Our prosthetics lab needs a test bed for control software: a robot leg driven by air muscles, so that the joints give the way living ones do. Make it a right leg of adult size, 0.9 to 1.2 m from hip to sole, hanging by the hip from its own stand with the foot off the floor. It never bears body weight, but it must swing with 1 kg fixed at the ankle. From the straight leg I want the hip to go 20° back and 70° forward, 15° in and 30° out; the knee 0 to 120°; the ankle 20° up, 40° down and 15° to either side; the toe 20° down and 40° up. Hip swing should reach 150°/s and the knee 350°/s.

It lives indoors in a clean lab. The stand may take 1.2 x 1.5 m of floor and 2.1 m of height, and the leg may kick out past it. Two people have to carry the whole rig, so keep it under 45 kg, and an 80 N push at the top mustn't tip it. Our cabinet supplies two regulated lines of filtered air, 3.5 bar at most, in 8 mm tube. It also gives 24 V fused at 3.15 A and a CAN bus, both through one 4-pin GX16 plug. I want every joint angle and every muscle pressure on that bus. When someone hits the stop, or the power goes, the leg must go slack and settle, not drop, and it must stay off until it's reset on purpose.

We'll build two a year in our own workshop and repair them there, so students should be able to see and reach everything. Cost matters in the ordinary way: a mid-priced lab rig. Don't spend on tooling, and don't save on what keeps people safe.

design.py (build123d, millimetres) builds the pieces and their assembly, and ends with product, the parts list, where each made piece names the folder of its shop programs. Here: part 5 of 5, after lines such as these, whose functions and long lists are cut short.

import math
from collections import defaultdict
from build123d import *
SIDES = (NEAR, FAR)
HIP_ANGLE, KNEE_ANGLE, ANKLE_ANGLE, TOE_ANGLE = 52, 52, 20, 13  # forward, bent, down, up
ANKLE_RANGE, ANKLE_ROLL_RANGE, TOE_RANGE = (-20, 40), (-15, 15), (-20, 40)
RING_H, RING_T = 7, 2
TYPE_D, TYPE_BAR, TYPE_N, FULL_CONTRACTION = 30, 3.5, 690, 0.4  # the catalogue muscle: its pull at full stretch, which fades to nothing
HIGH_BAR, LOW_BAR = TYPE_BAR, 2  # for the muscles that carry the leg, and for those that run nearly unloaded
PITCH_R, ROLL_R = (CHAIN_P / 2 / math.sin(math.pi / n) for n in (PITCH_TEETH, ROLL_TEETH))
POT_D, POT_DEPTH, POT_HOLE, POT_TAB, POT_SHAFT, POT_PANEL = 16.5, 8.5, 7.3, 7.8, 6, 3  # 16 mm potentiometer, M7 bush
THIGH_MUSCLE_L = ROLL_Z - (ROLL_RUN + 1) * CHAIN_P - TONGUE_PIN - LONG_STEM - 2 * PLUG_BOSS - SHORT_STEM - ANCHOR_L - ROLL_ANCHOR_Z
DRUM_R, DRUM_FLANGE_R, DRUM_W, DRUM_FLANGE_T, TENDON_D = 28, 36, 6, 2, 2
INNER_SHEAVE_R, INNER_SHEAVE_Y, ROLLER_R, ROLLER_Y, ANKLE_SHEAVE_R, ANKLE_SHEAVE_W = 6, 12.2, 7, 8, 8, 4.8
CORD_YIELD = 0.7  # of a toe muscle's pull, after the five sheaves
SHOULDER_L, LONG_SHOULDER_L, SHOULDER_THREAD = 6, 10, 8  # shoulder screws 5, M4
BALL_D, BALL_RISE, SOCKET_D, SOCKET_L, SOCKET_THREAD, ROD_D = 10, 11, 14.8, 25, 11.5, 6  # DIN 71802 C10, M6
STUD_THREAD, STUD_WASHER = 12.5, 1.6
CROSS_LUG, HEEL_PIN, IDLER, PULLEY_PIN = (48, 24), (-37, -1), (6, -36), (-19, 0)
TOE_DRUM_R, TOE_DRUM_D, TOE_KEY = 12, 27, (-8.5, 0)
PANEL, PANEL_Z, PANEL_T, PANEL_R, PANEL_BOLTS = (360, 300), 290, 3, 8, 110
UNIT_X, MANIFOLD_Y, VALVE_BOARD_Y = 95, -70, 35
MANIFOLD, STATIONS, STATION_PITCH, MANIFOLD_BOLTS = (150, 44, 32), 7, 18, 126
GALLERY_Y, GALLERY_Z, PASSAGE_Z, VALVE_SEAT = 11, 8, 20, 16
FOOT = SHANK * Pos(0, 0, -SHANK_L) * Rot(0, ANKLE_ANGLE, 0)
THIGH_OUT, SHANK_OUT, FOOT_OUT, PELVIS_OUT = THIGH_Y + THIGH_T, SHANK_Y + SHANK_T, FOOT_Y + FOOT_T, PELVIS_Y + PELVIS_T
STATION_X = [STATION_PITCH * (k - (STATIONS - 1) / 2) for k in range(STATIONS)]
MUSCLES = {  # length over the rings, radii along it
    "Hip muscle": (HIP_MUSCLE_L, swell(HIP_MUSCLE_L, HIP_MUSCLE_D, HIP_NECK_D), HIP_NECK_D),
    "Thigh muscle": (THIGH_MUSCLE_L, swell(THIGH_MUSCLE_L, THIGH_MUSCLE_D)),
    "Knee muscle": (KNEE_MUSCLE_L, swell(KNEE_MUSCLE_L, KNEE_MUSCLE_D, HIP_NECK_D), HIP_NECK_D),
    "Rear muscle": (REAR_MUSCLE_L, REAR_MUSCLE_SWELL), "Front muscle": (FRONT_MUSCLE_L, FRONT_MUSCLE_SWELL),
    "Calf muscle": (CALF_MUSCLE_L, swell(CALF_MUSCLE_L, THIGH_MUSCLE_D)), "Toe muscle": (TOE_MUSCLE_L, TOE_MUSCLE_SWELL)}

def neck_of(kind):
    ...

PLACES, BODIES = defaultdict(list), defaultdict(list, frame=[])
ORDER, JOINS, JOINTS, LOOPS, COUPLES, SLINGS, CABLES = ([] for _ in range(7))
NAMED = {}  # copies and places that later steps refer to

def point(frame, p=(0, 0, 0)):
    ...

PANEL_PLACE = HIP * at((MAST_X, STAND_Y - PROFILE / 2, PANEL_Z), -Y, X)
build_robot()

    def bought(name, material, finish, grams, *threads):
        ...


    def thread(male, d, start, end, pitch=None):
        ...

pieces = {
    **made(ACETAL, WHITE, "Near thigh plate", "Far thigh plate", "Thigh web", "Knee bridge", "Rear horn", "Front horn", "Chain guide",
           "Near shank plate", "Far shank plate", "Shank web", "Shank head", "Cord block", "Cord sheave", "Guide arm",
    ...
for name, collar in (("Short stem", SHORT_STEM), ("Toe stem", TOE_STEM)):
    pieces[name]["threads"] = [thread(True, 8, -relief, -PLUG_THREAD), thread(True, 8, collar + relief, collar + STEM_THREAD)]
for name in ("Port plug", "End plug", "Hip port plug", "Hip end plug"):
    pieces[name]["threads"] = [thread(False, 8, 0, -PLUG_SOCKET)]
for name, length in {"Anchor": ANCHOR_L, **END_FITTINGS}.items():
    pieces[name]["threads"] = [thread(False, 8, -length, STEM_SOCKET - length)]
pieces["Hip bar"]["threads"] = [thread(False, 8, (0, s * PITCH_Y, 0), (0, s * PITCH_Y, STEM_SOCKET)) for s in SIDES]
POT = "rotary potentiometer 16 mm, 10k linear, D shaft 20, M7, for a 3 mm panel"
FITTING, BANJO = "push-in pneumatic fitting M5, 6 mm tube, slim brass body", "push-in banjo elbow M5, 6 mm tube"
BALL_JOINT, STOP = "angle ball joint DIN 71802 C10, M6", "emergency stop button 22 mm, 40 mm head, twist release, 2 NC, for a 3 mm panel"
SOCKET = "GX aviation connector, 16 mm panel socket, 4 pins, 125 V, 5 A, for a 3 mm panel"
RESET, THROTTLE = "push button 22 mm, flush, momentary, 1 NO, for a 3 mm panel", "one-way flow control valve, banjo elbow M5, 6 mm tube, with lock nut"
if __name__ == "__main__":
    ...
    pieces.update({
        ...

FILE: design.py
        "Shoulder screw": bought("shoulder screw 5 x 6, M4, 12.9", "alloy steel 12.9", "blackened steel", 3.4, thread(True, 4, -2, -SHOULDER_THREAD)),
        "Long shoulder screw": bought("shoulder screw 5 x 10, M4, 12.9", "alloy steel 12.9", "blackened steel", 4, thread(True, 4, -2, -SHOULDER_THREAD)),
        "Potentiometer": bought(POT, "zinc steel", "zinc steel", 6.5, thread(True, 7, 1, 7, 0.75)),
        "Potentiometer shaft": bought(POT, "aluminium", "aluminium", 1.6),
        "Potentiometer nut": bought(POT, "nickel brass", "brass", 0.8, thread(False, 7, POT_PANEL, POT_PANEL + 2.5, 0.75)),
        "Fitting": bought(FITTING, "brass", "brass", 6, thread(True, 5, 0, -4)),
        "Fitting collar": bought(FITTING, "pom", "#3038b0 plastic", 0.4),
        "Banjo bolt": bought(BANJO, "brass", "brass", 3.5, thread(True, 5, 0, -4)),
        "Banjo body": bought(BANJO, "pbt", "black plastic", 3),
        "Banjo collar": bought(BANJO, "pom", "#3038b0 plastic", 0.4),
        "Throttle bolt": bought(THROTTLE, "brass", "nickel", 6, thread(True, 5, 0, -4)),
        "Throttle body": bought(THROTTLE, "pbt", "black plastic", 3),
        "Throttle collar": bought(THROTTLE, "pom", "#3038b0 plastic", 0.4),
        "Ball stud": bought(BALL_JOINT, "steel", "chrome", 9, thread(True, 6, -BALL_RISE, -BALL_RISE - STUD_THREAD)),
        "Ball socket": bought(BALL_JOINT, "steel", "chrome", 16, thread(False, 6, (SOCKET_L, 0, 0), (SOCKET_L - SOCKET_THREAD, 0, 0))),
        **{name: bought(f"T-slot nut for profile, slot 8, M{d}, drop-in with ball, steel", "mild steel", "zinc steel", 12.6, thread(False, d, 1.2, -6.4))
           for name, d in (("Slot nut", 8), ("Foot nut", 6))},
        "Stand foot": bought("rubber foot 38 x 20 with steel washer, for M6", "rubber", "black rubber", 22),
        "Corner bracket": bought("die-cast corner bracket 40 x 40 for profile, slot 8", "aluminium", "aluminium", 45),
        "Valve": bought("cartridge solenoid valve 2/2, normally closed, balanced poppet, 200 l/min, 8 bar, M8, 24 V 1.8 W", "stainless steel", "black plastic", 22, thread(True, 8, 0, -6)),
        "Vent valve": bought("cartridge solenoid valve 2/2, normally open, balanced poppet, 200 l/min, 8 bar, M8, 24 V 1.8 W", "stainless steel", "grey plastic", 22, thread(True, 8, 0, -6)),
        "Pressure sensor": bought("pressure sensor 0 to 6 bar, M5, 5 V, 0.5 to 4.5 V out", "stainless steel", "stainless steel", 11, thread(True, 5, 0, -4)),
        "Inlet fitting": bought("push-in pneumatic fitting M10 x 1, 8 mm tube", "brass", "nickel", 12, thread(True, 10, 0, -8)),
        "Silencer": bought("sintered pneumatic silencer M10 x 1", "bronze", "brass", 9, thread(True, 10, 0, -8)),
        "Gallery plug": bought("screw plug M10 x 1 with seal, hexagon head", "steel", "zinc steel", 9, thread(True, 10, 0, -8)),
        "Stop button body": bought(STOP, "pa6", "yellow plastic", 14, thread(True, 22, -13, -0.5, 1.5)),
        "Stop button head": bought(STOP, "pa6", "red plastic", 14),
        "Stop button nut": bought(STOP, "pa6", "grey plastic", 4, thread(False, 22, 6, 0, 1.5)),
        "Stop button contacts": bought(STOP, "pa6", "grey plastic", 27),
        "Reset button body": bought(RESET, "pa6", "black plastic", 14, thread(True, 22, -13, -0.5, 1.5)),
        "Reset button head": bought(RESET, "pa6", "blue plastic", 1),
        "Reset button nut": bought(RESET, "pa6", "grey plastic", 4, thread(False, 22, 6, 0, 1.5)),
        "Reset button contacts": bought(RESET, "pa6", "grey plastic", 17),
        "Safety relay": bought("safety relay 24 V 2 W, two channels, monitored manual reset, contacts 6 A, 22.5 mm housing with screw lugs", "pa66", "yellow plastic", 190),
        "Supply socket": bought(SOCKET, "zinc alloy, nickel plated", "nickel", 12, thread(True, 16, 0, 11.5, 1)),
        "Supply socket nut": bought(SOCKET, "brass, nickel plated", "nickel", 1.4, thread(False, 16, 2, 0, 1))})

    def drive(joint, muscle, count, bar, lever, speed, more_stroke=0):
        """`count` muscles on a lever in mm. Peak: their pull at full stretch; rated: that where they are shortest."""
        kind = NAMED[muscle + " kind"]
        low, high = next(j["range"] for j in JOINTS if j["name"] == muscle)
        contraction = (high - low + more_stroke) / (MUSCLES[kind][0] - 2 * RING_H - low)
        peak = TYPE_N * (neck_of(kind) / TYPE_D) ** 2 * bar / TYPE_BAR
        rated = peak * (1 - contraction / FULL_CONTRACTION)
        return {"joint": joint, "by": NAMED[muscle], "rated": round(count * rated * lever / 1000, 1), "peak": round(count * peak * lever / 1000, 1),
                "speed": speed, "brake": False}

    def gallery(s, x):
        return point(PANEL_PLACE, (s * (UNIT_X + x), MANIFOLD_Y + GALLERY_Y, PANEL_T + GALLERY_Z))

    def pose(hip, knee, ankle, toe, seconds, hip_roll=0, ankle_roll=0):
        """Angles from the straight leg."""
        return {"move": {"hip pitch": hip - HIP_ANGLE, "knee": knee - KNEE_ANGLE, "ankle pitch": ankle - ANKLE_ANGLE, "toe": toe - TOE_ANGLE,
                         "hip roll": hip_roll, "ankle roll": ankle_roll}, "seconds": seconds}

    product = {
        "name": "Air-muscle robot leg on its test stand",
        "yearly": 2,
        "pieces": pieces,
        "bodies": dict(BODIES),
        # The screws in the ends of pins and shafts, those of the sprockets and chain shoes, the shoulder and set screws, the ball studs,
        #   the buffers and the muscles' stems take medium threadlocker, of a grade that acetal bears.
        "joins": JOINS,
        "joints": JOINTS,
        # Two degrees past their ranges the hip's pitch and roll land on rubber buffers, and the pointed foot on the ankle block;
        #   the straight knee lands on its two polyurethane buffers.
        "loops": LOOPS,
        # The toe cords also lengthen by up to 8 as the ankle moves, which their muscles take up; only the toe is coupled
        "couples": COUPLES,
        "slings": SLINGS,
        # Each axis has opposing muscles; a drive names those that lift the leg, and their rating
        # The other way the hip's pitch and the knee have as much; its roll, on the low pressure, has 18 N m and needs 11.
        "drives": [drive("hip pitch", "hip flexor", 2, HIGH_BAR, PITCH_R, 150), drive("hip roll", "near roll", 1, HIGH_BAR, ROLL_R, 60),
                   drive("knee", "knee extensor", 1, HIGH_BAR, DRUM_R, 350), drive("ankle pitch", "calf", 1, LOW_BAR, -HEEL_PIN[0], 200),
                   drive("ankle roll", "near rear", 1, LOW_BAR, FOOT_OUT + STUD_WASHER + BALL_RISE, 100),
                   drive("toe", "near toe", 1, LOW_BAR, CORD_YIELD * TOE_DRUM_R, 200, ANKLE_SHEAVE_R * math.radians(ANKLE_RANGE[1] - ANKLE_RANGE[0]))],
        "tools": [{"on": "Ankle cross-1", "at": point(FOOT), "payload_kg": 1}],
        # Air, filtered and oil-free, comes from two regulators with relief valves in the controller's cabinet: 3.5 bar, the muscles' own rating,
        #   into the left manifold (hip pitch, knee, outer roll muscle), 2 bar into the right (inner roll muscle, ankle, toe).
        #   Each muscle has a fill valve, a vent valve and a pressure sensor; no stuck valve can take it past its rated pull.
        #   The hip's six muscles and the knee's two fill freely and empty through throttles, locked at what the axes' top speeds need (0.25 l/s in pitch).
        #   On a manifold that takes the meter-in kind, which throttles from tube to thread; the meter-out kind would let the leg drop.
        # 24 V, fused at 3.15 A in the cabinet, and the CAN bus come in at the GX16 socket (5 A), and run on from board to board.
        #   On each board a TVS array (24 V stand-off) clamps CANH and CANL to ground at the bus socket, ahead of the CAN driver.
        # Valve rail: 24 V through the safety relay's contacts (6 A) to each valve board, with a return and a 1.5 A fuse of its own;
        #   14 coils of 75 mA a board, each on a 2N7002 (115 mA) with a diode.
        #   Without it the fill valves shut and the vent valves open: the leg goes limp and should sink within some seconds.
        #   That is still to be tested, and the knee's ends still need their dampers.
        # The stop button's two contacts drop the relay, which closes again only when the button is out and the reset button is pressed.
        #   Each valve board senses the rail: when it is gone the board clears its gates, and waits for a new start from the controller.
        # 5 V, 0.5 A from a converter on each board: its processor and CAN driver, and 7 pressure sensors or the 6 potentiometers.
        # Each potentiometer has a three-core lead to the sensor board on the panel's back; those of the limb run in the black loom.
        "cables": CABLES,
        "order": ORDER,
        "show": [pose(28, 4, 0, 15, 0.7), pose(0, 8, -10, 0, 0.5), pose(-18, 35, 30, 38, 0.5), pose(20, 100, 0, 13, 0.6), pose(68, 110, -15, 0, 0.6, 0, 12),
                 pose(60, 5, 35, -15, 0.5, 0, -12), pose(15, 15, 0, 0, 1, 28, 14), pose(20, 30, 5, 10, 0.9, -12, -14),
                 pose(HIP_ANGLE, KNEE_ANGLE, ANKLE_ANGLE, TOE_ANGLE, 0.8)],
        "spec": {"grams": 39900, "volts": 24, "watts": 55, "flows": [
            *[{"of": "air", "bar": bar, "bore": 5, "in": gallery(s, MANIFOLD[0] / 2 + 10), "out": gallery(s, STATION_X[0])} for s, bar in zip(SIDES, (HIGH_BAR, LOW_BAR))],
            {"of": "air", "bar": HIGH_BAR, "bore": 2, "in": point(NAMED["near roll air"][1], (0, 0, -5)),
             "out": point(NAMED["near roll pin"], (0, 0, -THIGH_MUSCLE_L / 2))}]},
    }
